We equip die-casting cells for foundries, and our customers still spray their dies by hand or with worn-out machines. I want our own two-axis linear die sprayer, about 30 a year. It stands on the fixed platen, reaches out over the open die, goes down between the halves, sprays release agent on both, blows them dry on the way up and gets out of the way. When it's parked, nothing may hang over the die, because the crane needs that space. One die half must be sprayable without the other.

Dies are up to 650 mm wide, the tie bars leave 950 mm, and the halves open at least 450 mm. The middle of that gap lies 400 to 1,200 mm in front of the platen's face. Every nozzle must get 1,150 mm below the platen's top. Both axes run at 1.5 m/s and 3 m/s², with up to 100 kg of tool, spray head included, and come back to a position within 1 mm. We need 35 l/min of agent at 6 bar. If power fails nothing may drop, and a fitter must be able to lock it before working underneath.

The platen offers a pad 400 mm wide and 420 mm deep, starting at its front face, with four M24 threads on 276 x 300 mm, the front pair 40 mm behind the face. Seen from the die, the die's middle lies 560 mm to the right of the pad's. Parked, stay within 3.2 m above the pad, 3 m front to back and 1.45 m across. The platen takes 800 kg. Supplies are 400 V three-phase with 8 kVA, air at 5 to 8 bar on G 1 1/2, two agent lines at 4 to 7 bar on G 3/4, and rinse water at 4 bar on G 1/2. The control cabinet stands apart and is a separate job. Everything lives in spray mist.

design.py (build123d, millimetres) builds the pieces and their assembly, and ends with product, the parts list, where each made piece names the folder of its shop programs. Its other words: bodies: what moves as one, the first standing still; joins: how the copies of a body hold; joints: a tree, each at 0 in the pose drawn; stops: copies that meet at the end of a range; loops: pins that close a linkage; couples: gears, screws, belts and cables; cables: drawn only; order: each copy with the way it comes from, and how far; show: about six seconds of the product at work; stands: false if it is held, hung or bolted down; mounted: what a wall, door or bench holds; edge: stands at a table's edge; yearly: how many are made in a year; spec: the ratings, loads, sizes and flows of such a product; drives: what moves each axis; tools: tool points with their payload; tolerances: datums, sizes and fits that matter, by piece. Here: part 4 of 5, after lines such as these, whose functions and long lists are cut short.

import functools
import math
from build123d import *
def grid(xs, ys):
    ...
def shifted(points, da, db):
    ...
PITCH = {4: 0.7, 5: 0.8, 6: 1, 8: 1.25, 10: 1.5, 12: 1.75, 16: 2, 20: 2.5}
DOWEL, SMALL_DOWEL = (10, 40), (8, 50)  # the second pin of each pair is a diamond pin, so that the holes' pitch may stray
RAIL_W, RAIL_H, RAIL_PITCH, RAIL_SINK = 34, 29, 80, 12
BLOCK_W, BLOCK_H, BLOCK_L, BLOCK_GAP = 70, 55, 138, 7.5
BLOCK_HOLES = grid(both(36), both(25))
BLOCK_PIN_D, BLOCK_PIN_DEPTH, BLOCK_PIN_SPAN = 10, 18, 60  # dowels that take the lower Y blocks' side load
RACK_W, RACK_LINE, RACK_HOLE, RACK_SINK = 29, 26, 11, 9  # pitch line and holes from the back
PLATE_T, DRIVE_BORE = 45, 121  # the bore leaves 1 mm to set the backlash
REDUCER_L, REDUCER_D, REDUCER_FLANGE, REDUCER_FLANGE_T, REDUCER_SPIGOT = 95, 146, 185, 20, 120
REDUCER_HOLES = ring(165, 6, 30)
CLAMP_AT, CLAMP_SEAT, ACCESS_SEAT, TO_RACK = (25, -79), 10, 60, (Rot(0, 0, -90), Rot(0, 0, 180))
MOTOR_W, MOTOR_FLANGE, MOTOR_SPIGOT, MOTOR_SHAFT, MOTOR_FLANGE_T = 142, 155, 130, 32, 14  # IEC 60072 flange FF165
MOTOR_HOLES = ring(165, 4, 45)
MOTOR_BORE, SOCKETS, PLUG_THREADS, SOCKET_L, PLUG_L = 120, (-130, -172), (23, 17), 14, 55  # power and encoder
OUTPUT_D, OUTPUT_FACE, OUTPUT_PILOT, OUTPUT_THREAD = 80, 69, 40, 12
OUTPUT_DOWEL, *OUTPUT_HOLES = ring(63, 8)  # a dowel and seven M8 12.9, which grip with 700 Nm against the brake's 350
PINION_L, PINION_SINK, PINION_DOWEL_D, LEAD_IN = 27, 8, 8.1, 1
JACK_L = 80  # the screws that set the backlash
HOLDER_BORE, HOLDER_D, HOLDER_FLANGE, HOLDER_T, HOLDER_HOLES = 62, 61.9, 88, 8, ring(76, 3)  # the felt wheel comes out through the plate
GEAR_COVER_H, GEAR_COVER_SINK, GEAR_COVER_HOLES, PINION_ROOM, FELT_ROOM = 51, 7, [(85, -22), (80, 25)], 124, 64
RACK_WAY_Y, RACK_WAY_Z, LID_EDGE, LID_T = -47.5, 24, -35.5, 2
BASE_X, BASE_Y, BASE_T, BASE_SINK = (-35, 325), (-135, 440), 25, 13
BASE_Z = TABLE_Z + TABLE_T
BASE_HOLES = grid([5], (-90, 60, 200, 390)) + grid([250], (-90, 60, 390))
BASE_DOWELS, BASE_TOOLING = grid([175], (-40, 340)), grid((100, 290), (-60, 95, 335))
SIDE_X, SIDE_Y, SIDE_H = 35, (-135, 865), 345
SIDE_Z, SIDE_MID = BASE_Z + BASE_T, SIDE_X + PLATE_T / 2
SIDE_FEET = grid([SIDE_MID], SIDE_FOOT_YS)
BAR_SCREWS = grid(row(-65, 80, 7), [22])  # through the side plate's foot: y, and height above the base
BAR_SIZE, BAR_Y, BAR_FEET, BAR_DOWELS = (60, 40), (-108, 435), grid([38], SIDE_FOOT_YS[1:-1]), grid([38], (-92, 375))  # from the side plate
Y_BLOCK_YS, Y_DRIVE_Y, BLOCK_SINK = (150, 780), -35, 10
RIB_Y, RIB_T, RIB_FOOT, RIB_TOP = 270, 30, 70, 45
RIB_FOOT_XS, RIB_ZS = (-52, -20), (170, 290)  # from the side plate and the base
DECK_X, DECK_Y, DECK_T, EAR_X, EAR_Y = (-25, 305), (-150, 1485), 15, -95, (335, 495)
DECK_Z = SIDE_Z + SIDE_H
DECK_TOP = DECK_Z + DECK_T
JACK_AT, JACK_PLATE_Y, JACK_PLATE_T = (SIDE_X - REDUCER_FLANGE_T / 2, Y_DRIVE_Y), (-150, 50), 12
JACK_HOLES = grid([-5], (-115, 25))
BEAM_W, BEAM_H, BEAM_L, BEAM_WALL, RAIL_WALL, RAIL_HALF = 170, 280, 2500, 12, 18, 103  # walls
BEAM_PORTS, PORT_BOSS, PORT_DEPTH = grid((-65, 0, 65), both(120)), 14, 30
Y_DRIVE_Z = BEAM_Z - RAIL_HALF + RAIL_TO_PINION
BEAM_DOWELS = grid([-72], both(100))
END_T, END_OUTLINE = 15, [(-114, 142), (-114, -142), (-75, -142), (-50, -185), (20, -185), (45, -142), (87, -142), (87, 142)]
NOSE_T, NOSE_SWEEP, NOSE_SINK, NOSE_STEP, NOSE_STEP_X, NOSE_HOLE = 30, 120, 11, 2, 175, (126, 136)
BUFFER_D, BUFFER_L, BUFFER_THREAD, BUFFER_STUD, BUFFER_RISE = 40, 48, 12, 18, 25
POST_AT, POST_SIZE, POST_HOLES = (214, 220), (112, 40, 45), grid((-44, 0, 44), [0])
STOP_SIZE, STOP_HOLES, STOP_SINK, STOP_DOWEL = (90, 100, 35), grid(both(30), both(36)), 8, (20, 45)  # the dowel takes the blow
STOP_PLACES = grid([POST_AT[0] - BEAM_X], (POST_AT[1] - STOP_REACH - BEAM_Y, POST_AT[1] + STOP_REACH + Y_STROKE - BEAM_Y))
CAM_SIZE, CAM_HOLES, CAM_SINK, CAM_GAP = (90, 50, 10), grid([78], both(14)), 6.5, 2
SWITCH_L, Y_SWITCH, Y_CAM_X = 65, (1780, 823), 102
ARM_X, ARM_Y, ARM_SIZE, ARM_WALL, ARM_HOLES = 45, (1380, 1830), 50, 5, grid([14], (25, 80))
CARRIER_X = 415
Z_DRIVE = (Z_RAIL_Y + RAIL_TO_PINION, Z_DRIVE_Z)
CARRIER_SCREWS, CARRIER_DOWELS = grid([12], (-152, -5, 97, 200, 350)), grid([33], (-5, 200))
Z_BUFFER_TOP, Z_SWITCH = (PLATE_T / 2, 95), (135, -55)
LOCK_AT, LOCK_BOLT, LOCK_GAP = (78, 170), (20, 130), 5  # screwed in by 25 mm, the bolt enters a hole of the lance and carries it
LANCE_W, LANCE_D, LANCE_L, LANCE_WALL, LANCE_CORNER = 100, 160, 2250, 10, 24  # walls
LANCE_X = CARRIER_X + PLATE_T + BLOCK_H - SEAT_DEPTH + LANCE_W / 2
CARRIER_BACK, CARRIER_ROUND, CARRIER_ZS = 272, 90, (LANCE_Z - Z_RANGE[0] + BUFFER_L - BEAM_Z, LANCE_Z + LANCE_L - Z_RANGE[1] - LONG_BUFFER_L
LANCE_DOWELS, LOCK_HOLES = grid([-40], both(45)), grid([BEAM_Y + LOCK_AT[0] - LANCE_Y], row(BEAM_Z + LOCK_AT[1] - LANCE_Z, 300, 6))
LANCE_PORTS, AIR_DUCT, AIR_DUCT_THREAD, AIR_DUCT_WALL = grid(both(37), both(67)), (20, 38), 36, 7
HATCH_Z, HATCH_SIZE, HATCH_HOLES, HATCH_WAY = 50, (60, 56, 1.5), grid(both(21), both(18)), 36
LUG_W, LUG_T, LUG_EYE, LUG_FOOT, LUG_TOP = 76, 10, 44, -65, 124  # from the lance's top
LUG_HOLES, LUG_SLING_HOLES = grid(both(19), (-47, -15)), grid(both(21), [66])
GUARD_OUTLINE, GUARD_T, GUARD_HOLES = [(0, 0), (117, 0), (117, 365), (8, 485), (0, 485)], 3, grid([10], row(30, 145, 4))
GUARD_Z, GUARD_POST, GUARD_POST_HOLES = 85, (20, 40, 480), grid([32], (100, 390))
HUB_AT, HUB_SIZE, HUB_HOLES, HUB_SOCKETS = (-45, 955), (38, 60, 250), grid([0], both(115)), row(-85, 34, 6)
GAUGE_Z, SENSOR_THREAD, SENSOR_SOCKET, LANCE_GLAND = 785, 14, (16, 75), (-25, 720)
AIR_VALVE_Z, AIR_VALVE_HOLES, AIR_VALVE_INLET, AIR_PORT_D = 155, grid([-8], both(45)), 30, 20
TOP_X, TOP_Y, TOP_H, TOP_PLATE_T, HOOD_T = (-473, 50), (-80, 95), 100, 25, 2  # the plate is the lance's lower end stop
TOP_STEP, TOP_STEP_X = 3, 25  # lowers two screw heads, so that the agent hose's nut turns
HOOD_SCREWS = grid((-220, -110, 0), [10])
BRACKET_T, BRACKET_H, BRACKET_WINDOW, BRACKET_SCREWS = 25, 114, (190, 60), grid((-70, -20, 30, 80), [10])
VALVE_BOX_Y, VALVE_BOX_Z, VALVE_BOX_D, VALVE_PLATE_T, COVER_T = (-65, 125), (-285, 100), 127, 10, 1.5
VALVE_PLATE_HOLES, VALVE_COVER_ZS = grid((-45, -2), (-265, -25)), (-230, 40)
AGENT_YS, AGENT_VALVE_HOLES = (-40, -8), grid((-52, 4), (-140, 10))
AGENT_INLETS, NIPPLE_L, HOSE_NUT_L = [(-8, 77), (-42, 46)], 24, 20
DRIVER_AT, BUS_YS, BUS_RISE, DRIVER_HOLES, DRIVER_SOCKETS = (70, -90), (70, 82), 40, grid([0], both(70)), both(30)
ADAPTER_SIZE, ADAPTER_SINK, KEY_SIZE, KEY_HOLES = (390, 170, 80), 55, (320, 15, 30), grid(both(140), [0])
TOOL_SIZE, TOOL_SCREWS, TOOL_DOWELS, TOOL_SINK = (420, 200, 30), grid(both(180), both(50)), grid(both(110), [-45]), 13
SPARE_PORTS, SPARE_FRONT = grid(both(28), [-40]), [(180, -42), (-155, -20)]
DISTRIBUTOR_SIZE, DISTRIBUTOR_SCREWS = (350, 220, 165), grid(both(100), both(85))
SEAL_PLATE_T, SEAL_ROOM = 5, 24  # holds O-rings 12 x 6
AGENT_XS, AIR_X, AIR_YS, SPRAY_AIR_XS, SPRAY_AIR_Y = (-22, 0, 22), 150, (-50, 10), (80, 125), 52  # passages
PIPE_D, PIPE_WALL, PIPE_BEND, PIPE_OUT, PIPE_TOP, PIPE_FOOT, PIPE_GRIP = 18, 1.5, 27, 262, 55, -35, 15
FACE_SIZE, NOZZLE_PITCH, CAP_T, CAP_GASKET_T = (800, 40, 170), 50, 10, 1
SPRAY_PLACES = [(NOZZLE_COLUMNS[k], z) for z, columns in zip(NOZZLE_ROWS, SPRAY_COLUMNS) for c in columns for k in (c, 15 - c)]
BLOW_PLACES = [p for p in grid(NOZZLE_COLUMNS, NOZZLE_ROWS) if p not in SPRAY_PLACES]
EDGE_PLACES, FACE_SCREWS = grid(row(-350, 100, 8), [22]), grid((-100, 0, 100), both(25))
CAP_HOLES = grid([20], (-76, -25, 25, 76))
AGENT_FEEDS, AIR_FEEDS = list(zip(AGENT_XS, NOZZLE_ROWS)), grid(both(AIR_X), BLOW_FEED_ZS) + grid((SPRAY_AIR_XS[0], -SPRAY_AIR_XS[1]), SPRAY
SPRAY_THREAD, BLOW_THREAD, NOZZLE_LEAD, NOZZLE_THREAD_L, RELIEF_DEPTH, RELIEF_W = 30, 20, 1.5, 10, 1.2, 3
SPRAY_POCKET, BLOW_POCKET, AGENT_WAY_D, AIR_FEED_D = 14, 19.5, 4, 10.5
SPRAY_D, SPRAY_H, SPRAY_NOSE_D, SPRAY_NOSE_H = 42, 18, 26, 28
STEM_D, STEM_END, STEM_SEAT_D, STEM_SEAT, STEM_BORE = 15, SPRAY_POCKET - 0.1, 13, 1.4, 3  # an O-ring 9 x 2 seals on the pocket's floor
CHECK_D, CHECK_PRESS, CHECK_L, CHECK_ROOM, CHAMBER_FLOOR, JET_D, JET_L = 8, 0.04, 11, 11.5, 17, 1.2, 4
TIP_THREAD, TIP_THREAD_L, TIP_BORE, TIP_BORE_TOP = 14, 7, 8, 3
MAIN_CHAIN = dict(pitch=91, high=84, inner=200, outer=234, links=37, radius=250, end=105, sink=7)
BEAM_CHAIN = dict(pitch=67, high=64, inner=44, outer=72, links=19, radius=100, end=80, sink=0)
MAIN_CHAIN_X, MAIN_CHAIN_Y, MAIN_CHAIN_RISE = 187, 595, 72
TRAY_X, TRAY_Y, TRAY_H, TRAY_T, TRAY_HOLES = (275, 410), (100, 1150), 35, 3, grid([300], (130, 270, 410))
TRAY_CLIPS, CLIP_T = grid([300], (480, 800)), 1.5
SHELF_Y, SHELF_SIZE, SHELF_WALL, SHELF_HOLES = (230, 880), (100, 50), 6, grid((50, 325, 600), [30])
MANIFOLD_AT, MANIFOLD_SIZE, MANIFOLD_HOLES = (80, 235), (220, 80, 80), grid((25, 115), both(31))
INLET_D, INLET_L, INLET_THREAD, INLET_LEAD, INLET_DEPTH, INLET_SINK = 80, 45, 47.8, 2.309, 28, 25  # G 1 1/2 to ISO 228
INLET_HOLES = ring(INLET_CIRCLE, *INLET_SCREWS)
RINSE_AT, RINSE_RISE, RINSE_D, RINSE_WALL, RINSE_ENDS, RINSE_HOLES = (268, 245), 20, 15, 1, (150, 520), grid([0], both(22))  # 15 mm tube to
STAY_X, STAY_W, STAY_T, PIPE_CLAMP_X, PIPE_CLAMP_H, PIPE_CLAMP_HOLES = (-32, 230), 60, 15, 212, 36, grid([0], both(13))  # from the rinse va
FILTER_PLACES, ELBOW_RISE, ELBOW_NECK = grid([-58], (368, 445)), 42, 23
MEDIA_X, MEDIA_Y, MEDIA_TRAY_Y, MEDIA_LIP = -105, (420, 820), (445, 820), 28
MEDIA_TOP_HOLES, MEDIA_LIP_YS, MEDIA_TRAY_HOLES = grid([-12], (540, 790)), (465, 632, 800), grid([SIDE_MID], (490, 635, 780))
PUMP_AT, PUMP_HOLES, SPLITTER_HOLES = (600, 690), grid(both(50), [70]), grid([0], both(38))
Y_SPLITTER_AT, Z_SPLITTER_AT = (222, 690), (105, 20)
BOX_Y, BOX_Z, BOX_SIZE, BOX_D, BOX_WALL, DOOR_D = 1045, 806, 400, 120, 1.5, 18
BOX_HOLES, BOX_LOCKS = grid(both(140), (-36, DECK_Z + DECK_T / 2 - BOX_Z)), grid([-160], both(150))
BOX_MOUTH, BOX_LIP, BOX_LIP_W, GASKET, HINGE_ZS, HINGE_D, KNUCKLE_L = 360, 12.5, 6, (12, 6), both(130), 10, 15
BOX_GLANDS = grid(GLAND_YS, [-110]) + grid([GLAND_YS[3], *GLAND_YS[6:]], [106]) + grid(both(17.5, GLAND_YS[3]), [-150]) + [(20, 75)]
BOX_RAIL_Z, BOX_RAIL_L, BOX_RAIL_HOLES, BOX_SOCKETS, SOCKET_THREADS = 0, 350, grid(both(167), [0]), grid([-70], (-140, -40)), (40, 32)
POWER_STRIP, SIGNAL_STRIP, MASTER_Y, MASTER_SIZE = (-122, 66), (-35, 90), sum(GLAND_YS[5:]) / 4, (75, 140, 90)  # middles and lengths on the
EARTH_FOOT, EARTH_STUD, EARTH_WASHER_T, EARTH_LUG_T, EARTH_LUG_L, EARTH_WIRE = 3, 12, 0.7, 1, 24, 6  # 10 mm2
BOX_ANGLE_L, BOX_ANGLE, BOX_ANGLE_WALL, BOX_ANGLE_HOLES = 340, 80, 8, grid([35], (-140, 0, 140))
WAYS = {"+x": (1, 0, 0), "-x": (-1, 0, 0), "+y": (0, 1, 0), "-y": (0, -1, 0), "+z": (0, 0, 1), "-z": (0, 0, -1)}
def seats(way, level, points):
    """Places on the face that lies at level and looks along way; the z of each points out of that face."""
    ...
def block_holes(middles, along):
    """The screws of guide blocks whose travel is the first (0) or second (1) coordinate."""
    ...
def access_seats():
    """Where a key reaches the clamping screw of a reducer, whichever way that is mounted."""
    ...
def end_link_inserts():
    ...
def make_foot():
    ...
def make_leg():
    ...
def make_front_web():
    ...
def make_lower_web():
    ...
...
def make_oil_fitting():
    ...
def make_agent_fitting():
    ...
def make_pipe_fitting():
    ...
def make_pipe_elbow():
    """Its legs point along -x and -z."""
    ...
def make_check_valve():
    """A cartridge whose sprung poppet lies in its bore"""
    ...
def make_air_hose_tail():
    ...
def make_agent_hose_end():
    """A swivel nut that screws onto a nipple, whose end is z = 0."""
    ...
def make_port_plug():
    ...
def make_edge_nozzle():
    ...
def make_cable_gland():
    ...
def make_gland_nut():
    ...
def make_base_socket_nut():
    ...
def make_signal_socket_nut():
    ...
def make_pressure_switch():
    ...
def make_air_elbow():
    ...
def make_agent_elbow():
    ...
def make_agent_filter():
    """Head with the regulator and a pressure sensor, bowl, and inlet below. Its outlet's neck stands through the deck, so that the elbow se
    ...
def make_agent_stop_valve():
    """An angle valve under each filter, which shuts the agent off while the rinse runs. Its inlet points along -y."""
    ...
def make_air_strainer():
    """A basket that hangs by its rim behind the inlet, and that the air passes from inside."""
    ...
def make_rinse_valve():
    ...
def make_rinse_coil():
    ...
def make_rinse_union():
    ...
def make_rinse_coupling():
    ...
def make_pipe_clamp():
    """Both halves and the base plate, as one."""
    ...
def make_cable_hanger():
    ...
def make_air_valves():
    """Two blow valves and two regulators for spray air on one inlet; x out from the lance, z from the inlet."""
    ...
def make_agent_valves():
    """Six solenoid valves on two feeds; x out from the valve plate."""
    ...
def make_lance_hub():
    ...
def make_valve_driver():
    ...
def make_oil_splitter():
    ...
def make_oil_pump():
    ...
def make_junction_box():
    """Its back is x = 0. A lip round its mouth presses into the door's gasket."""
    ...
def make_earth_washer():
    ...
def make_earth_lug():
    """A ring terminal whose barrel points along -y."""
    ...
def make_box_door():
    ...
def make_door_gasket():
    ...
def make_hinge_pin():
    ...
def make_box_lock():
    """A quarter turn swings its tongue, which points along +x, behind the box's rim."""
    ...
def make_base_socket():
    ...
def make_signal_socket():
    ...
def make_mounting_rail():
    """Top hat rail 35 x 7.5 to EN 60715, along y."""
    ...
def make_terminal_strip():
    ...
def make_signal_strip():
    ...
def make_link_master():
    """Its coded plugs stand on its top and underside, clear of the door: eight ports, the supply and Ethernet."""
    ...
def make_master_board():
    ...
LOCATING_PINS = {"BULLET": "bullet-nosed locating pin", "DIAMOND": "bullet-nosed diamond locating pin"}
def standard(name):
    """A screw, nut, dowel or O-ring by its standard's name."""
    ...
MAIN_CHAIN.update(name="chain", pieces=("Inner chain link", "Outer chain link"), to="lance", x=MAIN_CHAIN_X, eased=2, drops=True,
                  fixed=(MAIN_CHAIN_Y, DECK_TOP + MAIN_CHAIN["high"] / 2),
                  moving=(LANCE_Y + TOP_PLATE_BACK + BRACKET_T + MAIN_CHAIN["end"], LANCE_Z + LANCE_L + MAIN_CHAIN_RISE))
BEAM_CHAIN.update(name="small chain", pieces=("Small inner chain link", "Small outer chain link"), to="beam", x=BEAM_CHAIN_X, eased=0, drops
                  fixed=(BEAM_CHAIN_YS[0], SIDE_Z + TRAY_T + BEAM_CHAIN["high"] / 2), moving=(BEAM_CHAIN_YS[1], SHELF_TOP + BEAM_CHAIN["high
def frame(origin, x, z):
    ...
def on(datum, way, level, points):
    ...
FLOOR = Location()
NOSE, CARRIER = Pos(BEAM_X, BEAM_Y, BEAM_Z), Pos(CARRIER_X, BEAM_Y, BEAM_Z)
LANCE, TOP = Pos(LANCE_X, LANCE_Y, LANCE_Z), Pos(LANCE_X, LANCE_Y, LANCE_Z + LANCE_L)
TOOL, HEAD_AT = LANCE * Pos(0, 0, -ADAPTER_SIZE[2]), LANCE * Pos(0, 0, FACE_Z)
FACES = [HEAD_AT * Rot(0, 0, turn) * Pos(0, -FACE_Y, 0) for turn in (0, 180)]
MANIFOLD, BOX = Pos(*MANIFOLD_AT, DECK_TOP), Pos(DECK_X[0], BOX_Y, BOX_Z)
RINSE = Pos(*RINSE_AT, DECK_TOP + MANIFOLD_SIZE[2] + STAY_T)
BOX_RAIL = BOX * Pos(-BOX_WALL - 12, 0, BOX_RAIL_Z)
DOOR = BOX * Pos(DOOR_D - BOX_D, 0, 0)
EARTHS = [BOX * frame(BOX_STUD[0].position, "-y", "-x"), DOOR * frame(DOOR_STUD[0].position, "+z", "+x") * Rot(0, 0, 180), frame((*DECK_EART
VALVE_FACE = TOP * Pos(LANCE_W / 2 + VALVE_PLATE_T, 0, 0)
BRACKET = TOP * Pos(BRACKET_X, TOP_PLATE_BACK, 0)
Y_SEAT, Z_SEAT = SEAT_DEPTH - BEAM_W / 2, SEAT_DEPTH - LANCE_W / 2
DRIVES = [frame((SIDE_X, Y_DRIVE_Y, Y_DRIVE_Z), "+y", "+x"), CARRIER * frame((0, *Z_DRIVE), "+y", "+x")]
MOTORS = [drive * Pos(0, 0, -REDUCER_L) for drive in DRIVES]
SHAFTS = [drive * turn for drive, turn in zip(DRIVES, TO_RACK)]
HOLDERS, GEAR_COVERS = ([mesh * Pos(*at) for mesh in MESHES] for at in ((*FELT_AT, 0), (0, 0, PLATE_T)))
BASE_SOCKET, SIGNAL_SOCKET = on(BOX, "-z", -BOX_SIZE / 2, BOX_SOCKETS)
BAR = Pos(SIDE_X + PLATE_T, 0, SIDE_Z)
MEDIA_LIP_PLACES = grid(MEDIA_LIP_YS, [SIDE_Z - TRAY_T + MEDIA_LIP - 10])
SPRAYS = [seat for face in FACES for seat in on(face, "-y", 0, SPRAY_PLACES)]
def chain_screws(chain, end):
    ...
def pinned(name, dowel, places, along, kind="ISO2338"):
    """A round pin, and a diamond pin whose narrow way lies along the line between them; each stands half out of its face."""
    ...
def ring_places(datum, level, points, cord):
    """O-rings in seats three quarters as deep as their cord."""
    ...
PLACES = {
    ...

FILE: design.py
    "Pipe clamp": [RINSE * Pos(PIPE_CLAMP_X, 0, 0)],
    "Cable hanger": [Pos(*place, SIDE_Z) for place in TRAY_CLIPS],
    "Junction box": [BOX],
    "Earth washer": EARTHS,
    "Earth lug": [earth * Pos(0, 0, EARTH_WASHER_T) for earth in EARTHS],
    "Box door": [DOOR],
    "Door gasket": [DOOR * Pos(BOX_WALL - DOOR_D, 0, 0)],
    "Hinge pin": [DOOR * Pos(HINGE_D / 2, (BOX_SIZE + HINGE_D) / 2, z + KNUCKLE_L) for z in HINGE_ZS],
    "Box lock": [BOX * frame((-BOX_D, *place), "-y", "-x") for place in BOX_LOCKS],
    "Base socket": [BASE_SOCKET],
    "Signal socket": [SIGNAL_SOCKET],
    "Base socket nut": on(BASE_SOCKET, "-z", -BOX_WALL, AXIS),
    "Signal socket nut": on(SIGNAL_SOCKET, "-z", -BOX_WALL, AXIS),
    "Cable gland": on(BOX, "+x", 0, BOX_GLANDS) + on(LANCE, "+x", LANCE_W / 2, [LANCE_GLAND]),
    "Gland nut": on(BOX, "-x", -BOX_WALL, BOX_GLANDS),
    "Mounting rail": [BOX_RAIL],
    "Terminal strip": [BOX_RAIL * Pos(0, POWER_STRIP[0], 0)],
    "Signal strip": [BOX_RAIL * Pos(0, SIGNAL_STRIP[0], 0)],
    "Link master": [BOX_RAIL * Pos(0, MASTER_Y, 0)],
    "Master board": [BOX_RAIL * Pos(0, MASTER_Y, 0)],
    "Air valves": [LANCE * Pos(LANCE_W / 2, 0, AIR_VALVE_Z)],
    "Agent valves": [VALVE_FACE],
    "Agent hose end": on(VALVE_FACE, "-x", -NIPPLE_L, AGENT_INLETS),
    "Valve driver": [VALVE_FACE * Pos(0, *DRIVER_AT)],
    "Lance hub": [LANCE * Pos(LANCE_W / 2, *HUB_AT)],
    "Agent fitting": on(LANCE, "+z", 0, AGENT_PORTS),
    "Pipe fitting": on(LANCE, "+z", 0, UPRIGHT_PORTS) + on(LANCE, "+x", ADAPTER_SIZE[0] / 2, [(AIR_YS[1], PIPE_FOOT)]),
    "Pipe elbow": [LANCE * Pos(PIPE_OUT, AIR_YS[1], PIPE_TOP)],
    "Check valve": [seat * Pos(0, 0, CHECK_ROOM - CHECK_L - STEM_END) for seat in SPRAYS],
    "Port plug": [drive * seat for drive in DRIVES for seat in access_seats()] + on(LANCE, "-x", -ADAPTER_SIZE[0] / 2, SPARE_PORTS) + on(LANCE, "-y", -ADAPTER_SIZE[1] / 2, SPARE_FRONT),
    "Edge nozzle": [seat for face in FACES for seat in on(face, "-z", -FACE_SIZE[2] / 2, EDGE_PLACES)],
}

# Standard parts: name, then size and places
STANDARD = {
    **pinned("Base", DOWEL, seats("+z", BASE_Z, BASE_DOWELS), "+y"),
    **pinned("Bar", DOWEL, on(BAR, "+z", 0, BAR_DOWELS), "+y"),
    **pinned("Nose", DOWEL, on(NOSE, "-y", 0, BEAM_DOWELS), "+z"),
    **pinned("Carrier", SMALL_DOWEL, on(CARRIER, "-y", 0, CARRIER_DOWELS), "+z"),
    **pinned("Adapter", SMALL_DOWEL, on(LANCE, "-z", 0, LANCE_DOWELS), "+y"),
    **pinned("Tool", DOWEL, on(TOOL, "+z", 0, TOOL_DOWELS), "+x", "BULLET"),
    "Base screw": ("ISO4762 M12x45", seats("+z", SIDE_Z, BASE_HOLES)),
    "Side plate screw": ("ISO4762 M12x55", seats("-z", BASE_Z + BASE_SINK, SIDE_FEET)),
    "Bar screw": ("ISO4762 M12x70", seats("-x", SIDE_X, shifted(BAR_SCREWS, 0, SIDE_Z))),
    "Bar foot screw": ("ISO4762 M12x50", on(BAR, "+z", BAR_SIZE[1] - BASE_SINK, BAR_FEET)),
    "Rib foot screw": ("ISO4762 M10x30", seats("-z", BASE_Z + BASE_SINK, RIB_FEET + SHOULDER_FEET)),
    "Rib screw": ("ISO4762 M10x50", seats("+x", SIDE_X + PLATE_T - 15, grid([RIB_Y + RIB_T / 2], [SIDE_Z + z for z in RIB_ZS]))),
    "Post screw": ("ISO4762 M12x55", seats("+z", SIDE_Z + POST_SIZE[2] - BASE_SINK, shifted(POST_HOLES, *POST_AT))),
    "Block pin": ("ISO2338 10x30", seats("+x", SIDE_X + PLATE_T - BLOCK_PIN_DEPTH, BLOCK_PINS)),
    "Y block screw": ("ISO4762 M8x45", seats("-x", SIDE_X + BLOCK_SINK, block_holes(Y_BLOCKS, 0))),
    "Deck screw": ("ISO4762 M8x30", seats("+z", DECK_TOP, DECK_SCREWS)),
    "Under-deck screw": ("ISO4762 M8x25", seats("+z", DECK_TOP, JACK_HOLES + shifted(BOX_ANGLE_HOLES, DECK_X[0], BOX_Y))),
    "Switch arm screw": ("ISO4762 M6x30", seats("+z", DECK_TOP, shifted(ARM_HOLES, ARM_X, ARM_Y[0]))),
    "Switch arm nut": ("ISO4032 M6", seats("-z", DECK_Z - ARM_WALL, shifted(ARM_HOLES, ARM_X, ARM_Y[0]))),
    "Jack screw": (f"ISO4017 M12x{JACK_L}", seats("+z", Y_DRIVE_Z + REDUCER_FLANGE / 2 + JACK_L, [JACK_AT]) + on(CARRIER, "+y", Z_DRIVE[0] + REDUCER_SPIGOT / 2 + JACK_L, [Z_JACK_AT])),
    "Jack nut": ("ISO4032 M12", seats("+z", DECK_TOP, [JACK_AT]) + on(CARRIER, "+y", CARRIER_BACK, [Z_JACK_AT])),
    "Filter screw": ("ISO4762 M6x25", seats("+z", DECK_TOP, FILTER_SCREWS)),
    "Filter O-ring": ("ORING 28x2.5", ring_places(FLOOR, DECK_TOP, FILTER_PLACES, 2.5)),
    "Chain tray screw": ("ISO4762 M6x12", seats("+z", SIDE_Z + TRAY_T, TRAY_HOLES)),
    "Tray nut": ("CLINCH M6", seats("-z", SIDE_Z, TRAY_END_HOLES) + seats("+z", SIDE_Z + TRAY_T, TRAY_CLIPS)),
    "Hanger screw": ("ISO4762 M6x10", seats("-z", SIDE_Z - CLIP_T, TRAY_CLIPS)),
    "Lip nut": ("CLINCH M5", seats("+x", MEDIA_X + COVER_T + TRAY_T, MEDIA_LIP_PLACES)),
    "Media tray screw": ("ISO4762 M6x16", seats("-z", SIDE_Z - TRAY_T, MEDIA_TRAY_HOLES)),
    "Media top screw": ("ISO7380 M6x12", seats("+z", DECK_TOP + COVER_T, MEDIA_TOP_HOLES)),
    "Media lip screw": ("ISO7380 M5x8", seats("-x", MEDIA_X, MEDIA_LIP_PLACES)),
    "Manifold screw": ("ISO4762 M6x70", on(MANIFOLD, "+z", MANIFOLD_SIZE[2] - 22, MANIFOLD_HOLES)),
    "Inlet screw": ("ISO4762 M5x30", on(MANIFOLD, "-x", INLET_SINK - INLET_L, shifted(INLET_HOLES, 0, MANIFOLD_SIZE[2] / 2))),
    "Inlet O-ring": ("ORING 44x3", on(MANIFOLD, "-x", 1.15, [(0, MANIFOLD_SIZE[2] / 2)])),
    "Rinse valve screw": ("ISO4762 M5x30", on(RINSE, "+z", 5, RINSE_HOLES)),
    "Pipe clamp screw": ("ISO4762 M6x45", on(PLACES["Pipe clamp"][0], "+z", PIPE_CLAMP_H, PIPE_CLAMP_HOLES)),
    "Pump screw": ("ISO4762 M6x20", seats("-x", SIDE_X - 10, shifted(PUMP_HOLES, *PUMP_AT) + shifted(SPLITTER_HOLES, *Y_SPLITTER_AT))),
    "Box screw": ("ISO4762 M6x12", on(BOX, "-x", -BOX_WALL, BOX_HOLES)),
    "Earth nut": ("ISO4032 M6", [lug * Pos(0, 0, EARTH_LUG_T) for lug in PLACES["Earth lug"][:2]]),
    "Earth screw": ("ISO4762 M6x12", [PLACES["Earth lug"][2] * Pos(0, 0, EARTH_LUG_T)]),
    "Mounting rail screw": ("ISO7380 M6x10", on(BOX_RAIL, "-x", -1, BOX_RAIL_HOLES)),
    "Deck chain screw": ("ISO4762 M6x90", chain_screws(MAIN_CHAIN, 0)),
    "Small chain screw": ("ISO4762 M6x75", chain_screws(BEAM_CHAIN, 0) + chain_screws(BEAM_CHAIN, 1)),
    "Reducer screw": ("ISO4762 M10x40", [seat for drive in DRIVES for seat in on(drive, "-z", -REDUCER_FLANGE_T, REDUCER_HOLES)]),
    "Motor screw": ("ISO4762 M10x30", [seat for motor in MOTORS for seat in on(motor, "-z", -MOTOR_FLANGE_T, MOTOR_HOLES)]),
    "Clamping screw": ("ISO4762 M6x25", [seat for shaft in SHAFTS for seat in on(shaft, "+y", CLAMP_SEAT, [CLAMP_AT])]),
    "Pinion screw": ("ISO4762 M8x30", [seat for shaft in SHAFTS for seat in on(shaft, "+z", OUTPUT_FACE + PINION_L - PINION_SINK, OUTPUT_HOLES)]),
    "Holder screw": ("ISO4762 M5x16", [seat for holder in HOLDERS for seat in on(holder, "-z", -HOLDER_T, HOLDER_HOLES)]),
    "Gear cover screw": ("ISO4762 M6x55", on(GEAR_COVERS[0], "+z", GEAR_COVER_H - GEAR_COVER_SINK, GEAR_COVER_HOLES)),
    "Gear lid screw": ("ISO4762 M6x65", on(GEAR_COVERS[1], "+z", GEAR_COVER_H + LID_T, GEAR_COVER_HOLES)),
    "Switch nut": ("ISO4035 M12x1", seats("-x", ARM_X, [Y_SWITCH]) + on(CARRIER, "-x", 0, [Z_SWITCH])),

    "Y rail screw": ("ISO4762 M8x30", on(NOSE, "-x", Y_SEAT - RAIL_H + RAIL_SINK, Y_RAIL_SCREWS)),
    "Y rack screw": ("ISO4762 M8x35", on(NOSE, "-x", Y_SEAT - RACK_W + RACK_SINK, Y_RACK_SCREWS)),
    "Stop screw": ("ISO4762 M8x40", on(NOSE, "-z", STOP_SINK - BEAM_H / 2 - STOP_SIZE[2], STOP_SCREWS)),
    "Stop dowel": ("ISO2338 {}x{}".format(*STOP_DOWEL), on(NOSE, "-z", BEAM_WALL - BEAM_H / 2, STOP_PLACES)),
    "Y cam screw": ("ISO4762 M6x16", on(NOSE, "+z", BEAM_H / 2 + CAM_SIZE[2] - CAM_SINK, Y_CAM_SCREWS)),
    "Shelf screw": ("ISO4762 M6x20", on(NOSE, "+x", BEAM_W / 2 + SHELF_WALL, SHELF_SCREWS)),
    "End plate screw": ("ISO4762 M12x40", on(NOSE, "+y", BEAM_L + END_T, BEAM_PORTS)),
    "Nose screw": ("ISO4762 M12x55", on(NOSE, "-y", NOSE_STEP - NOSE_T, BEAM_PORTS)),
    "Lock bolt": ("ISO4017 M{}x{}".format(*LOCK_BOLT), on(CARRIER, "-x", LANCE_X - LANCE_W / 2 - LOCK_GAP - LOCK_BOLT[1] - CARRIER_X, [LOCK_AT])),
    "Lock nut": (f"ISO4035 M{LOCK_BOLT[0]}", on(CARRIER, "-x", 0, [LOCK_AT])),
    "Carrier screw": ("ISO4762 M10x40", on(CARRIER, "-y", NOSE_SINK - NOSE_T, CARRIER_SCREWS)),
    "Z block screw": ("ISO4762 M8x45", on(CARRIER, "-x", BLOCK_SINK, block_holes(Z_BLOCKS, 1))),
    "Splitter screw": ("ISO4762 M6x20", on(CARRIER, "-x", -10, shifted(SPLITTER_HOLES, *Z_SPLITTER_AT))),
    "Z rail screw": ("ISO4762 M8x30", on(LANCE, "-x", Z_SEAT - RAIL_H + RAIL_SINK, Z_RAIL_SCREWS)),
    "Z rack screw": ("ISO4762 M8x35", on(LANCE, "-x", Z_SEAT - RACK_W + RACK_SINK, Z_RACK_SCREWS)),
    "Z cam screw": ("ISO4762 M6x16", on(LANCE, "+y", LANCE_D / 2 + CAM_SIZE[2] - CAM_SINK, Z_CAM_SCREWS)),
    "Hatch screw": ("ISO7380 M5x10", on(LANCE, "-y", -LANCE_D / 2 - HATCH_SIZE[2], shifted(HATCH_HOLES, 0, HATCH_Z))),
    "Lug screw": ("ISO4762 M10x20", on(TOP, "-y", -LANCE_D / 2 - LUG_T, LUG_HOLES)),
    "Guard post screw": ("ISO4762 M6x30", on(LANCE, "+x", LANCE_W / 2 + GUARD_POST[0], GUARD_POST_SCREWS)),
    "Guard screw": ("ISO7380 M6x16", on(LANCE, "-y", -LANCE_D / 2, shifted(GUARD_HOLES, LANCE_W / 2, GUARD_Z))),
    "Hub screw": ("ISO4762 M6x20", on(LANCE, "+x", LANCE_W / 2 + 10, shifted(HUB_HOLES, *HUB_AT))),
    "Air valve screw": ("ISO4762 M8x25", on(LANCE, "+x", LANCE_W / 2 + 12, shifted(AIR_VALVE_HOLES, 0, AIR_VALVE_Z))),
    "Top plate screw": ("ISO4762 M12x50", on(TOP, "+z", TOP_PLATE_T, LANCE_PORTS[:2]) + on(TOP, "+z", TOP_PLATE_T - TOP_STEP, LANCE_PORTS[2:])),
    "Bracket screw": ("ISO4762 M8x40", on(BRACKET, "+y", BRACKET_T, BRACKET_SCREWS)),
    "Top chain screw": ("ISO4762 M6x35", on(BRACKET, "-y", 0, shifted(end_link_inserts(), 0, MAIN_CHAIN_RISE))),
    "Hood screw": ("ISO7380 M5x12", on(TOP, "+y", TOP_Y[1], HOOD_SCREWS)),
    "Valve plate screw": ("ISO4762 M6x16", on(VALVE_FACE, "+x", -CAM_SINK, VALVE_PLATE_HOLES)),
    "Agent valve screw": ("ISO4762 M6x20", on(VALVE_FACE, "+x", 12, AGENT_VALVE_HOLES)),
    "Driver screw": ("ISO4762 M6x18", on(VALVE_FACE, "+x", 10, shifted(DRIVER_HOLES, *DRIVER_AT))),
    "Valve cover screw": ("ISO7380 M4x10", on(VALVE_FACE, "+y", VALVE_BOX_Y[1], grid([-VALVE_PLATE_T / 2], VALVE_COVER_ZS))
                          + on(VALVE_FACE, "-z", VALVE_BOX_Z[0], [(-VALVE_PLATE_T / 2, sum(VALVE_BOX_Y) / 2)])),
    "Duct O-ring": ("ORING 38x3", on(LANCE, "+z", -1.15, [AIR_DUCT])),
    "Adapter screw": ("ISO4762 M12x50", on(TOOL, "-z", ADAPTER_SINK, LANCE_PORTS)),
    "Tool screw": ("ISO4762 M12x80", on(LANCE, "+z", -25, TOOL_SCREWS)),
    "Key screw": ("ISO4762 M6x35", on(TOOL, "+z", KEY_SIZE[2] - 7, shifted(KEY_HOLES, 0, KEY_Y))),
    "Distributor screw": ("ISO4762 M10x35", on(TOOL, "+z", -TOOL_SINK, DISTRIBUTOR_SCREWS)),
    "Agent O-ring": ("ORING 14x2", ring_places(TOOL, -TOOL_SIZE[2], AGENT_PORTS, 2) + ring_places(TOOL, 0, AGENT_PORTS, 2)),
    "Air O-ring": ("ORING 22x2", ring_places(TOOL, -TOOL_SIZE[2], AIR_PORTS, 2) + ring_places(TOOL, 0, AIR_PORTS, 2)),
    "Feed O-ring": ("ORING 12x6", [seat for face in FACES for seat in on(face, "-y", FACE_SIZE[1] + SEAL_PLATE_T / 2, AGENT_FEEDS + AIR_FEEDS)]),
    "Face screw": ("ISO4762 M8x55", [seat for face in FACES for seat in on(face, "-y", 5, FACE_SCREWS)]),
    "Cap screw": ("ISO4762 M6x20", [seat for place in PLACES["End cap"] for seat in on(place, "+z", CAP_T, shifted(CAP_HOLES, -FACE_SIZE[1] / 2, 0))]),
    "Stem O-ring": ("ORING 9x2", [seat * Pos(0, 0, (STEM_SEAT - STEM_END - SPRAY_POCKET) / 2) for seat in SPRAYS]),
}
PLACES.update({name: places for name, (_, places) in STANDARD.items()})


def placed(name, piece=None):
    piece = piece or standard(STANDARD[name][0])
    return [place * piece for place in PLACES[name]]


if __name__ == "__main__":
    assembly = Compound(children=[
        *placed("Foot", make_foot()),  # Foot
        *placed("Leg", make_leg()),  # Leg
        *placed("Front web", make_front_web()),  # Front web
        *placed("Lower web", make_lower_web()),  # Lower web
        *placed("Upper web", make_upper_web()),  # Upper web
        *placed("Gusset", make_gusset()),  # Gusset
        *placed("Table", make_table()),  # Table
        *placed("Saddle base", make_saddle_base()),  # Saddle base
        *placed("Side plate", make_side_plate()),  # Side plate
        *placed("Foot bar", make_foot_bar()),  # Foot bar
        *placed("Rib", make_rib()),  # Rib
        *placed("Shoulder", make_shoulder()),  # Shoulder
        *placed("Deck", make_deck()),  # Deck
        *placed("Jack plate", make_jack_plate()),  # Jack plate
        *placed("Buffer post", make_buffer_post()),  # Buffer post
        *placed("Switch arm", make_switch_arm()),  # Switch arm
        *placed("Box angle", make_box_angle()),  # Box angle
        *placed("Chain tray", make_chain_tray()),  # Chain tray
        *placed("Media tray", make_media_tray()),  # Media tray
        *placed("Media cover", make_media_cover()),  # Media cover
        *placed("Air manifold", make_air_manifold()),  # Air manifold
        *placed("Air inlet", make_air_inlet()),  # Air inlet
        *placed("Pipe stay", make_pipe_stay()),  # Pipe stay
        *placed("Rinse outlet pipe", make_rinse_outlet_pipe()),  # Rinse outlet pipe
        *placed("Rinse inlet pipe", make_rinse_inlet_pipe()),  # Rinse inlet pipe
        *placed("Beam", make_beam()),  # Beam
        *placed("End plate", make_end_plate()),  # End plate
        *placed("Nose plate", make_nose_plate()),  # Nose plate
        *placed("Carrier", make_carrier()),  # Carrier
        *placed("Stop block", make_stop_block()),  # Stop block
        *placed("Home cam", make_home_cam()),  # Home cam
        *placed("Cable shelf", make_cable_shelf()),  # Cable shelf
        *placed("Pinion", make_pinion()),  # Pinion
        *placed("Felt holder", make_felt_holder()),  # Felt holder
        *placed("Gear cover", make_gear_cover()),  # Gear cover
        *placed("Gear lid", make_gear_lid()),  # Gear lid
        *placed("Lance", make_lance()),  # Lance
        *placed("Hatch", make_hatch()),  # Hatch
        *placed("Lifting lug", make_lifting_lug()),  # Lifting lug
        *placed("Guard", make_guard()),  # Guard
        *placed("Guard post", make_guard_post()),  # Guard post
        *placed("Top plate", make_top_plate()),  # Top plate
        *placed("Hood", make_hood()),  # Hood
        *placed("Chain bracket", make_chain_bracket()),  # Chain bracket
        *placed("Valve plate", make_valve_plate()),  # Valve plate
        *placed("Valve cover", make_valve_cover()),  # Valve cover
        *placed("Front air pipe", make_front_air_pipe()),  # Front air pipe
        *placed("Spray air pipe", make_spray_air_pipe()),  # Spray air pipe
        *placed("Elbow pipe", make_elbow_pipe()),  # Elbow pipe
        *placed("Rear air pipe", make_rear_air_pipe()),  # Rear air pipe
        *placed("Tool adapter", make_tool_adapter()),  # Tool adapter
        *placed("Tool key", make_tool_key()),  # Tool key
        *placed("Tool plate", make_tool_plate()),  # Tool plate
        *placed("Distributor", make_distributor()),  # Distributor
        *placed("Seal plate", make_seal_plate()),  # Seal plate
        *placed("Nozzle plate", make_nozzle_plate()),  # Nozzle plate
        *placed("End cap", make_end_cap()),  # End cap
        *placed("Cap gasket", make_cap_gasket()),  # Cap gasket
        *placed("Spray nozzle", make_spray_nozzle()),  # Spray nozzle
        *placed("Spray tip", make_spray_tip()),  # Spray tip
        *placed("Blow nozzle", make_blow_nozzle()),  # Blow nozzle
        *placed("Y rail", make_y_rail()),  # Y rail
        *placed("Z rail", make_z_rail()),  # Z rail
        *placed("Guide block", make_guide_block()),  # Guide block
        *placed("Rack", make_rack()),  # Rack
        *placed("Felt axle", make_felt_axle()),  # Felt axle
        *placed("Felt wheel", make_felt_wheel()),  # Felt wheel
        *placed("Inner chain link", make_inner_chain_link()),  # Inner chain link
        *placed("Outer chain link", make_outer_chain_link()),  # Outer chain link
        *placed("Chain end", make_chain_end()),  # Chain end
        *placed("Small inner chain link", make_small_inner_chain_link()),  # Small inner chain link
        *placed("Small outer chain link", make_small_outer_chain_link()),  # Small outer chain link
        *placed("Small chain end", make_small_chain_end()),  # Small chain end
        *placed("Motor end shield", make_motor_end_shield()),  # Motor end shield
        *placed("Motor housing", make_motor_housing()),  # Motor housing
        *placed("Brake housing", make_brake_housing()),  # Brake housing
        *placed("Encoder cover", make_encoder_cover()),  # Encoder cover
        *placed("Motor stator", make_motor_stator()),  # Motor stator
        *placed("Motor rotor", make_motor_rotor()),  # Motor rotor
        *placed("Motor front bearing", make_motor_front_bearing()),  # Motor front bearing
        *placed("Motor rear bearing", make_motor_rear_bearing()),  # Motor rear bearing
        *placed("Holding brake", make_holding_brake()),  # Holding brake
        *placed("Encoder", make_encoder()),  # Encoder
        *placed("Encoder board", make_encoder_board()),  # Encoder board
        *placed("Motor plug", make_motor_plug()),  # Motor plug
        *placed("Encoder plug", make_encoder_plug()),  # Encoder plug
        *placed("Reducer housing", make_reducer_housing()),  # Reducer housing
        *placed("Reducer input", make_reducer_input()),  # Reducer input
        *placed("Reducer output", make_reducer_output()),  # Reducer output
        *placed("Input bearing", make_input_bearing()),  # Input bearing
        *placed("Shaft seal", make_shaft_seal()),  # Shaft seal
        *placed("Cycloid disc", make_cycloid_disc()),  # Cycloid disc
        *placed("Output bearing", make_output_bearing()),  # Output bearing
        *placed("Long buffer", make_long_buffer()),  # Long buffer
        *placed("Buffer", make_buffer()),  # Buffer
        *placed("Home switch", make_home_switch()),  # Home switch
        *placed("Oil fitting", make_oil_fitting()),  # Oil fitting
        *placed("Oil splitter", make_oil_splitter()),  # Oil splitter
        *placed("Oil pump", make_oil_pump()),  # Oil pump
        *placed("Agent filter", make_agent_filter()),  # Agent filter
        *placed("Agent stop valve", make_agent_stop_valve()),  # Agent stop valve
        *placed("Agent elbow", make_agent_elbow()),  # Agent elbow
        *placed("Air strainer", make_air_strainer()),  # Air strainer
        *placed("Air hose tail", make_air_hose_tail()),  # Air hose tail
        *placed("Air elbow", make_air_elbow()),  # Air elbow
        *placed("Pressure switch", make_pressure_switch()),  # Pressure switch
        *placed("Rinse valve", make_rinse_valve()),  # Rinse valve
        *placed("Rinse coil", make_rinse_coil()),  # Rinse coil
        *placed("Rinse union", make_rinse_union()),  # Rinse union
        *placed("Rinse coupling", make_rinse_coupling()),  # Rinse coupling
        *placed("Pipe clamp", make_pipe_clamp()),  # Pipe clamp
        *placed("Cable hanger", make_cable_hanger()),  # Cable hanger
        *placed("Junction box", make_junction_box()),  # Junction box
        *placed("Earth washer", make_earth_washer()),  # Earth washer
        *placed("Earth lug", make_earth_lug()),  # Earth lug
        *placed("Box door", make_box_door()),  # Box door
        *placed("Door gasket", make_door_gasket()),  # Door gasket
        *placed("Hinge pin", make_hinge_pin()),  # Hinge pin
        *placed("Box lock", make_box_lock()),  # Box lock
        *placed("Base socket", make_base_socket()),  # Base socket
        *placed("Signal socket", make_signal_socket()),  # Signal socket
        *placed("Base socket nut", make_base_socket_nut()),  # Base socket nut
        *placed("Signal socket nut", make_signal_socket_nut()),  # Signal socket nut
        *placed("Cable gland", make_cable_gland()),  # Cable gland
        *placed("Gland nut", make_gland_nut()),  # Gland nut
        *placed("Mounting rail", make_mounting_rail()),  # Mounting rail
        *placed("Terminal strip", make_terminal_strip()),  # Terminal strip
        *placed("Signal strip", make_signal_strip()),  # Signal strip
        *placed("Link master", make_link_master()),  # Link master
        *placed("Master board", make_master_board()),  # Master board
        *placed("Air valves", make_air_valves()),  # Air valves
        *placed("Agent valves", make_agent_valves()),  # Agent valves
        *placed("Agent hose end", make_agent_hose_end()),  # Agent hose end
        *placed("Valve driver", make_valve_driver()),  # Valve driver
        *placed("Lance hub", make_lance_hub()),  # Lance hub
        *placed("Agent fitting", make_agent_fitting()),  # Agent fitting
        *placed("Pipe fitting", make_pipe_fitting()),  # Pipe fitting
        *placed("Pipe elbow", make_pipe_elbow()),  # Pipe elbow
        *placed("Check valve", make_check_valve()),  # Check valve
        *placed("Port plug", make_port_plug()),  # Port plug
        *placed("Edge nozzle", make_edge_nozzle()),  # Edge nozzle
        *placed("Base dowel"),  # Base dowel
        *placed("Base diamond pin"),  # Base diamond pin
        *placed("Bar dowel"),  # Bar dowel
        *placed("Bar diamond pin"),  # Bar diamond pin
        *placed("Base screw"),  # Base screw
        *placed("Side plate screw"),  # Side plate screw
        *placed("Bar screw"),  # Bar screw
        *placed("Bar foot screw"),  # Bar foot screw
        *placed("Rib foot screw"),  # Rib foot screw
        *placed("Rib screw"),  # Rib screw
        *placed("Post screw"),  # Post screw
        *placed("Block pin"),  # Block pin
        *placed("Y block screw"),  # Y block screw
        *placed("Deck screw"),  # Deck screw
        *placed("Under-deck screw"),  # Under-deck screw
        *placed("Switch arm screw"),  # Switch arm screw
        *placed("Switch arm nut"),  # Switch arm nut
        *placed("Jack screw"),  # Jack screw
        *placed("Jack nut"),  # Jack nut
        *placed("Filter screw"),  # Filter screw
        *placed("Filter O-ring"),  # Filter O-ring
        *placed("Chain tray screw"),  # Chain tray screw
        *placed("Tray nut"),  # Tray nut
        *placed("Hanger screw"),  # Hanger screw
        *placed("Lip nut"),  # Lip nut
        *placed("Media tray screw"),  # Media tray screw
        *placed("Media top screw"),  # Media top screw
        *placed("Media lip screw"),  # Media lip screw
        *placed("Manifold screw"),  # Manifold screw
        *placed("Inlet screw"),  # Inlet screw
        *placed("Inlet O-ring"),  # Inlet O-ring
        *placed("Rinse valve screw"),  # Rinse valve screw
        *placed("Pipe clamp screw"),  # Pipe clamp screw
        *placed("Pump screw"),  # Pump screw
        *placed("Box screw"),  # Box screw
        *placed("Earth nut"),  # Earth nut
        *placed("Earth screw"),  # Earth screw
        *placed("Mounting rail screw"),  # Mounting rail screw
        *placed("Deck chain screw"),  # Deck chain screw
        *placed("Small chain screw"),  # Small chain screw
        *placed("Reducer screw"),  # Reducer screw
        *placed("Motor screw"),  # Motor screw
        *placed("Clamping screw"),  # Clamping screw
        *placed("Pinion screw"),  # Pinion screw
        *placed("Holder screw"),  # Holder screw
        *placed("Gear cover screw"),  # Gear cover screw
        *placed("Gear lid screw"),  # Gear lid screw
        *placed("Switch nut"),  # Switch nut
        *placed("Y rail screw"),  # Y rail screw
        *placed("Y rack screw"),  # Y rack screw
        *placed("Stop screw"),  # Stop screw
        *placed("Stop dowel"),  # Stop dowel
        *placed("Y cam screw"),  # Y cam screw
        *placed("Shelf screw"),  # Shelf screw
        *placed("End plate screw"),  # End plate screw
        *placed("Nose screw"),  # Nose screw
        *placed("Nose dowel"),  # Nose dowel
        *placed("Nose diamond pin"),  # Nose diamond pin
        *placed("Carrier dowel"),  # Carrier dowel
        *placed("Carrier diamond pin"),  # Carrier diamond pin
        *placed("Lock bolt"),  # Lock bolt
        *placed("Lock nut"),  # Lock nut
        *placed("Carrier screw"),  # Carrier screw
        *placed("Z block screw"),  # Z block screw
        *placed("Splitter screw"),  # Splitter screw
        *placed("Z rail screw"),  # Z rail screw
        *placed("Z rack screw"),  # Z rack screw
        *placed("Z cam screw"),  # Z cam screw
        *placed("Hatch screw"),  # Hatch screw
        *placed("Lug screw"),  # Lug screw
        *placed("Guard post screw"),  # Guard post screw
        *placed("Guard screw"),  # Guard screw
        *placed("Hub screw"),  # Hub screw
        *placed("Air valve screw"),  # Air valve screw
        *placed("Top plate screw"),  # Top plate screw
        *placed("Bracket screw"),  # Bracket screw
        *placed("Top chain screw"),  # Top chain screw
        *placed("Hood screw"),  # Hood screw
        *placed("Valve plate screw"),  # Valve plate screw
        *placed("Agent valve screw"),  # Agent valve screw
        *placed("Driver screw"),  # Driver screw
        *placed("Valve cover screw"),  # Valve cover screw
        *placed("Duct O-ring"),  # Duct O-ring
        *placed("Adapter screw"),  # Adapter screw
        *placed("Adapter dowel"),  # Adapter dowel
        *placed("Adapter diamond pin"),  # Adapter diamond pin
        *placed("Tool screw"),  # Tool screw
        *placed("Tool dowel"),  # Tool dowel
        *placed("Tool diamond pin"),  # Tool diamond pin
        *placed("Key screw"),  # Key screw
        *placed("Distributor screw"),  # Distributor screw
        *placed("Agent O-ring"),  # Agent O-ring
        *placed("Air O-ring"),  # Air O-ring
        *placed("Feed O-ring"),  # Feed O-ring
        *placed("Face screw"),  # Face screw
        *placed("Cap screw"),  # Cap screw
        *placed("Stem O-ring"),  # Stem O-ring
    ])


# ---------------------------------------------------------------- the product


def copies(name, first=1, last=None):
    return [f"{name}-{k}" for k in range(first, (last or len(PLACES[name])) + 1)]


def every(*names):
    return [copy for name in names for copy in copies(name)]


def of_axis(k, *names):
    """The Y axis (0) has the first half of these copies, the Z axis (1) the second."""
    return [copy for name in names for n in [len(PLACES[name]) // 2] for copy in copies(name, k * n + 1, k * n + n)]


def place_of(copy):
    name, number = copy.rsplit("-", 1)
    return PLACES[name][int(number) - 1]


def point(place, at=(0, 0, 0)):
    return [round(v, 3) for v in (place * Pos(*at)).position]


def axis_of(place):
    return [round(v, 6) for v in place.z_axis.direction]


def thread(male, d, pitch, places, start, end):
    return [{"male": male, "d": d, "pitch": pitch, "from": point(p, (0, 0, start)), "to": point(p, (0, 0, end))} for p in places]


def stud(d, pitch, length):
    return thread(True, d, pitch, [FLOOR], 0, -length)


def made(material, finish, *names, **more):
    return {name: {"folder": name.lower().replace(" ", "_"), "material": material, "finish": finish, **more} for name in names}


def bought(unit, finish, material, grams, threads=None):
    return {"bought": unit, "finish": finish, "material": material, "grams": grams, **({"threads": threads} if threads else {})}


def standard_part(name, size):
    """The machine stands in spray mist, so all but the high-tensile screws are stainless. Every screw takes threadlocker."""
    kind, sizes = size.split()
    if kind in LOCATING_PINS:
        d, length = map(int, sizes.split("x"))
        return bought(f"{LOCATING_PINS[kind]} {d} m6 x {length}, hardened", "stainless steel", "stainless steel 420", round(0.0052 * d * d * length))
    if name in HIGH_TENSILE or size.startswith("ORING"):
        return {"bought": size}
    return {"bought": size + " A2" * name.endswith("screw"), "finish": "stainless steel"}


def put(names, way, travel):
    return {"put": [names] if isinstance(names, str) else names, "from": list(WAYS.get(way, way) if isinstance(way, str) else way), "travel": travel}


def driven(names, travel=None):
    """Steps for what goes in along its own axis: screws, dowels, fittings."""
    steps = {}
    for copy in copies(names) if isinstance(names, str) else names:
        steps.setdefault(tuple(axis_of(place_of(copy))), []).append(copy)
    return [put(group, way, travel or screw_travel(group[0])) for way, group in steps.items()]


def screw_travel(copy):
    return float(STANDARD[copy.rsplit("-", 1)[0]][0].split("x")[-1]) + 15


def pins(name):
    return every(f"{name} dowel", f"{name} diamond pin")


def screwed(name, way, travel, *screws):
    return [put(copies(name) if name in PLACES else name, way, travel), *(step for s in screws for step in driven(s))]


STEEL, ALUMINIUM, EXTRUDED, SHEET, STAINLESS = "mild steel S235", "aluminium 6061-T6", "aluminium 6063-T6", "steel DC01", "stainless steel 304"
GREY, LIGHT, SILVER, BLUE, BLACK = "#b4b6b5 paint", "#c3c5c4 paint", "#b0b2b3 anodised", "#2f3296 paint", "#141414 paint"
MOTOR = "three-phase servo motor 400 V 16 Nm 3000 rpm IP64 with 24 V 32 Nm holding brake and multi-turn encoder"
REDUCER = "cycloidal reducer 11:1, 250 Nm rated and 500 Nm peak, with clamping input hub and an output flange in taper roller bearings"
GUIDE, FELT = "profile rail guide size 35, coated, with sealed top oil port", "felt lubricating pinion m3 z18 on its axle"
BIG_CHAIN, SMALL_CHAIN = "energy chain 91 pitch, 200 wide, R250, its last links with reverse bend", "energy chain 67 pitch, 44 wide, R100"
ENCLOSURE, RINSE_VALVE = "steel enclosure 400 x 400 x 120 with hinged door, gasket and two locks", "rinse valve 2/2, 15 mm, 24 V 8 W"
MASTER = "clip-on IO-Link master with 8 class B ports of 2.5 A, Ethernet, and separate 24 V supplies for sensors and outputs"
MOTOR_CASE = ("Motor end shield", "Motor housing", "Brake housing", "Encoder cover", "Motor stator", "Motor front bearing", "Motor rear bearing", "Holding brake", "Encoder", "Encoder board")
REDUCER_CASE = ("Reducer housing", "Input bearing", "Output bearing", "Shaft seal")
HIGH_TENSILE = ("Base screw", "Side plate screw", "Y block screw", "Z block screw", "Reducer screw", "Motor screw", "Clamping screw", "Pinion screw", "Nose screw", "Carrier screw",
                "Y rail screw", "Bar screw", "Bar foot screw", "Rib foot screw", "Post screw", "Stop screw", "Top plate screw", "Adapter screw", "Lock bolt")
SPRAY_SCREW, BLOW_SCREW = (thread(True, d, NOZZLE_LEAD, [FLOOR], -RELIEF_W, -NOZZLE_THREAD_L) for d in (SPRAY_THREAD, BLOW_THREAD))

pieces = {
    **made(STEEL, LIGHT, "Foot", "Leg", "Front web", "Lower web", "Upper web", "Gusset", "Table"),
    **made(STEEL, GREY, "Saddle base", "Chain tray", "Media tray"),
    **made(STEEL, "zinc steel", "Jack plate", "Buffer post", "Stop block", "Home cam", "Lifting lug"),
    **made(SHEET, GREY, "Media cover", "Valve cover"),
    **made(SHEET, "#9a98a6 paint", "Hood"),
    **made(ALUMINIUM, SILVER, "Carrier", threads=thread(False, 12, 1, seats("-x", 0, [Z_SWITCH]), 0, -20)
           + thread(False, LOCK_BOLT[0], PITCH[LOCK_BOLT[0]], seats("-x", 0, [LOCK_AT]), 0, -CARRIER_T)),
    **made(EXTRUDED, SILVER, "Switch arm", threads=thread(False, 12, 1, seats("-x", 0, shifted([Y_SWITCH], -ARM_Y[0], -DECK_Z)), 0, -ARM_WALL)),
    **made(ALUMINIUM, SILVER, "Side plate", "Foot bar", "Rib", "Shoulder", "Nose plate", "Guard", "Guard post", "Hatch", "Top plate", "Valve plate", "Air manifold", "Tool key",
           "Pipe stay", "Felt holder", "Gear cover", "Gear lid"),
    **made(ALUMINIUM, "#cfc7a0 anodised", "Seal plate"),
    **made(EXTRUDED, SILVER, "Beam", "Lance", "Box angle", "Cable shelf"),
    **made(ALUMINIUM, BLUE, "Deck", "End plate", "Chain bracket"),
    **made(ALUMINIUM, "#141414 anodised", "Tool adapter"),
    **made(ALUMINIUM, "#9a98a6 anodised", "Tool plate", "Distributor"),
    **made(ALUMINIUM, "#77797a anodised", "End cap"),
    **made(EXTRUDED, "#4c4f50 anodised", "Nozzle plate", threads=thread(False, SPRAY_THREAD, NOZZLE_LEAD, seats("-y", 0, SPRAY_PLACES), 0, -NOZZLE_THREAD_L)
           + thread(False, BLOW_THREAD, NOZZLE_LEAD, seats("-y", 0, BLOW_PLACES), 0, -NOZZLE_THREAD_L)),
    **made(ALUMINIUM, "#0d97ad anodised", "Spray nozzle", threads=SPRAY_SCREW + thread(False, TIP_THREAD, 1, [FLOOR], SPRAY_NOSE_H, SPRAY_NOSE_H - TIP_TAP_L)),
    **made(ALUMINIUM, "#c8372d anodised", "Spray tip", threads=thread(True, TIP_THREAD, 1, [FLOOR], -2, -TIP_THREAD_L)),
    **made(ALUMINIUM, "#a4a6a6 anodised", "Blow nozzle", threads=BLOW_SCREW),
    **made("rubber NBR", "#cfc7a0 rubber", "Cap gasket"),
    **made("case-hardening steel 16MnCr5", "blackened steel", "Pinion"),
    **made("brass C360", "brass", "Air inlet"),
    **made(STAINLESS, "stainless steel", "Rinse outlet pipe", "Rinse inlet pipe", "Front air pipe", "Elbow pipe", "Rear air pipe"),
    **made(STAINLESS, "stainless steel", "Spray air pipe", folder="front_air_pipe"),
    "Y rail": bought(GUIDE, "steel", "steel", 15600),
    "Z rail": bought(GUIDE, BLACK, "steel", 14100),
    "Guide block": bought(GUIDE, "#55585a paint", "steel", 1920, thread(False, 8, 1.25, seats("+z", BLOCK_H, BLOCK_HOLES), 0, -13)),
    "Rack": bought("rack module 3, 29 x 29 x 2036, hardened and ground", "#3c3d42 paint", "steel", 11600),
    "Felt axle": bought(FELT, "zinc steel", "steel", 110, stud(12, 1.75, 18)),
    "Felt wheel": bought(FELT, "#c9a227 plastic", "felt", 15),
    "Inner chain link": bought(BIG_CHAIN, "#5a5d61 plastic", "PA6-GF30", 350),
    "Outer chain link": bought(BIG_CHAIN, "#505357 plastic", "PA6-GF30", 335),
    "Chain end": bought(BIG_CHAIN, "#c4c5cc plastic", "PA6-GF30", 420, thread(False, 6, 1, seats("-y", -MAIN_CHAIN["end"], end_link_inserts()), 0, -14)),
    "Small inner chain link": bought(SMALL_CHAIN, "#44474a plastic", "PA6-GF30", 130),
    "Small outer chain link": bought(SMALL_CHAIN, "#44474a plastic", "PA6-GF30", 120),
    "Small chain end": bought(SMALL_CHAIN, "#44474a plastic", "PA6-GF30", 160),
    "Motor end shield": bought(MOTOR, "#b3ae8a paint", "aluminium", 1300),
    "Motor housing": bought(MOTOR, "#d8d5c2 paint", "aluminium", 1350),
    "Brake housing": bought(MOTOR, "#96926e paint", "aluminium", 1900, [t for z, d in zip(SOCKETS, PLUG_THREADS) for t in thread(True, d, 1, seats("+x", MOTOR_W / 2, [(0, z)]), 0, SOCKET_L)]),
    "Encoder cover": bought(MOTOR, "#bfc0c0 paint", "aluminium", 700),
    "Motor stator": bought(MOTOR, "copper", "steel", 4900),
    "Motor rotor": bought(MOTOR, "steel", "steel", 3900),
    "Motor front bearing": bought(MOTOR, "steel", "steel", 290),
    "Motor rear bearing": bought(MOTOR, "steel", "steel", 130),
    "Holding brake": bought(MOTOR, "blackened steel", "steel", 2100),
    "Encoder": bought(MOTOR, "black plastic", "aluminium", 200),
    "Encoder board": bought(MOTOR, "green plastic", "FR4", 12),
    "Motor plug": bought("keyed M23 servo power plug, 8 poles, 630 V 28 A", "nickel", "brass", 120, thread(False, PLUG_THREADS[0], 1, [FLOOR], 0, SOCKET_L)),
    "Encoder plug": bought("keyed M17 encoder plug, 12 poles, 60 V", "nickel", "brass", 60, thread(False, PLUG_THREADS[1], 1, [FLOOR], 0, SOCKET_L)),
    "Reducer housing": bought(REDUCER, BLACK, "cast iron", 10000, thread(False, 10, 1.5, seats("-z", -REDUCER_L, MOTOR_HOLES), 0, -22)
                              + thread(False, 16, 1.5, access_seats(), 0, -14)),
    "Reducer input": bought(REDUCER, "steel", "steel", 1000, thread(False, 6, 1, seats("+y", -1, [CLAMP_AT]), 0, -19)),
    "Reducer output": bought(REDUCER, "steel", "steel", 2100, thread(False, 8, 1.25, seats("+z", OUTPUT_FACE, OUTPUT_HOLES), 0, -OUTPUT_THREAD)),
    "Cycloid disc": bought(REDUCER, "steel", "steel", 660),
    "Input bearing": bought(REDUCER, "steel", "steel", 130),
    "Output bearing": bought(REDUCER, "steel", "steel", 380),
    "Shaft seal": bought(REDUCER, "black rubber", "rubber NBR", 40),

    "Long buffer": bought("one-shot elastomer crash buffer 40 x 80 on an M12 stud, 930 J over 42 mm", "black rubber", "TPE", 120, stud(BUFFER_THREAD, PITCH[BUFFER_THREAD], BUFFER_STUD)),
    "Buffer": bought("one-shot elastomer crash buffer 40 x 48 on an M12 stud, 560 J over 25 mm", "black rubber", "TPE", 80, stud(BUFFER_THREAD, PITCH[BUFFER_THREAD], BUFFER_STUD)),
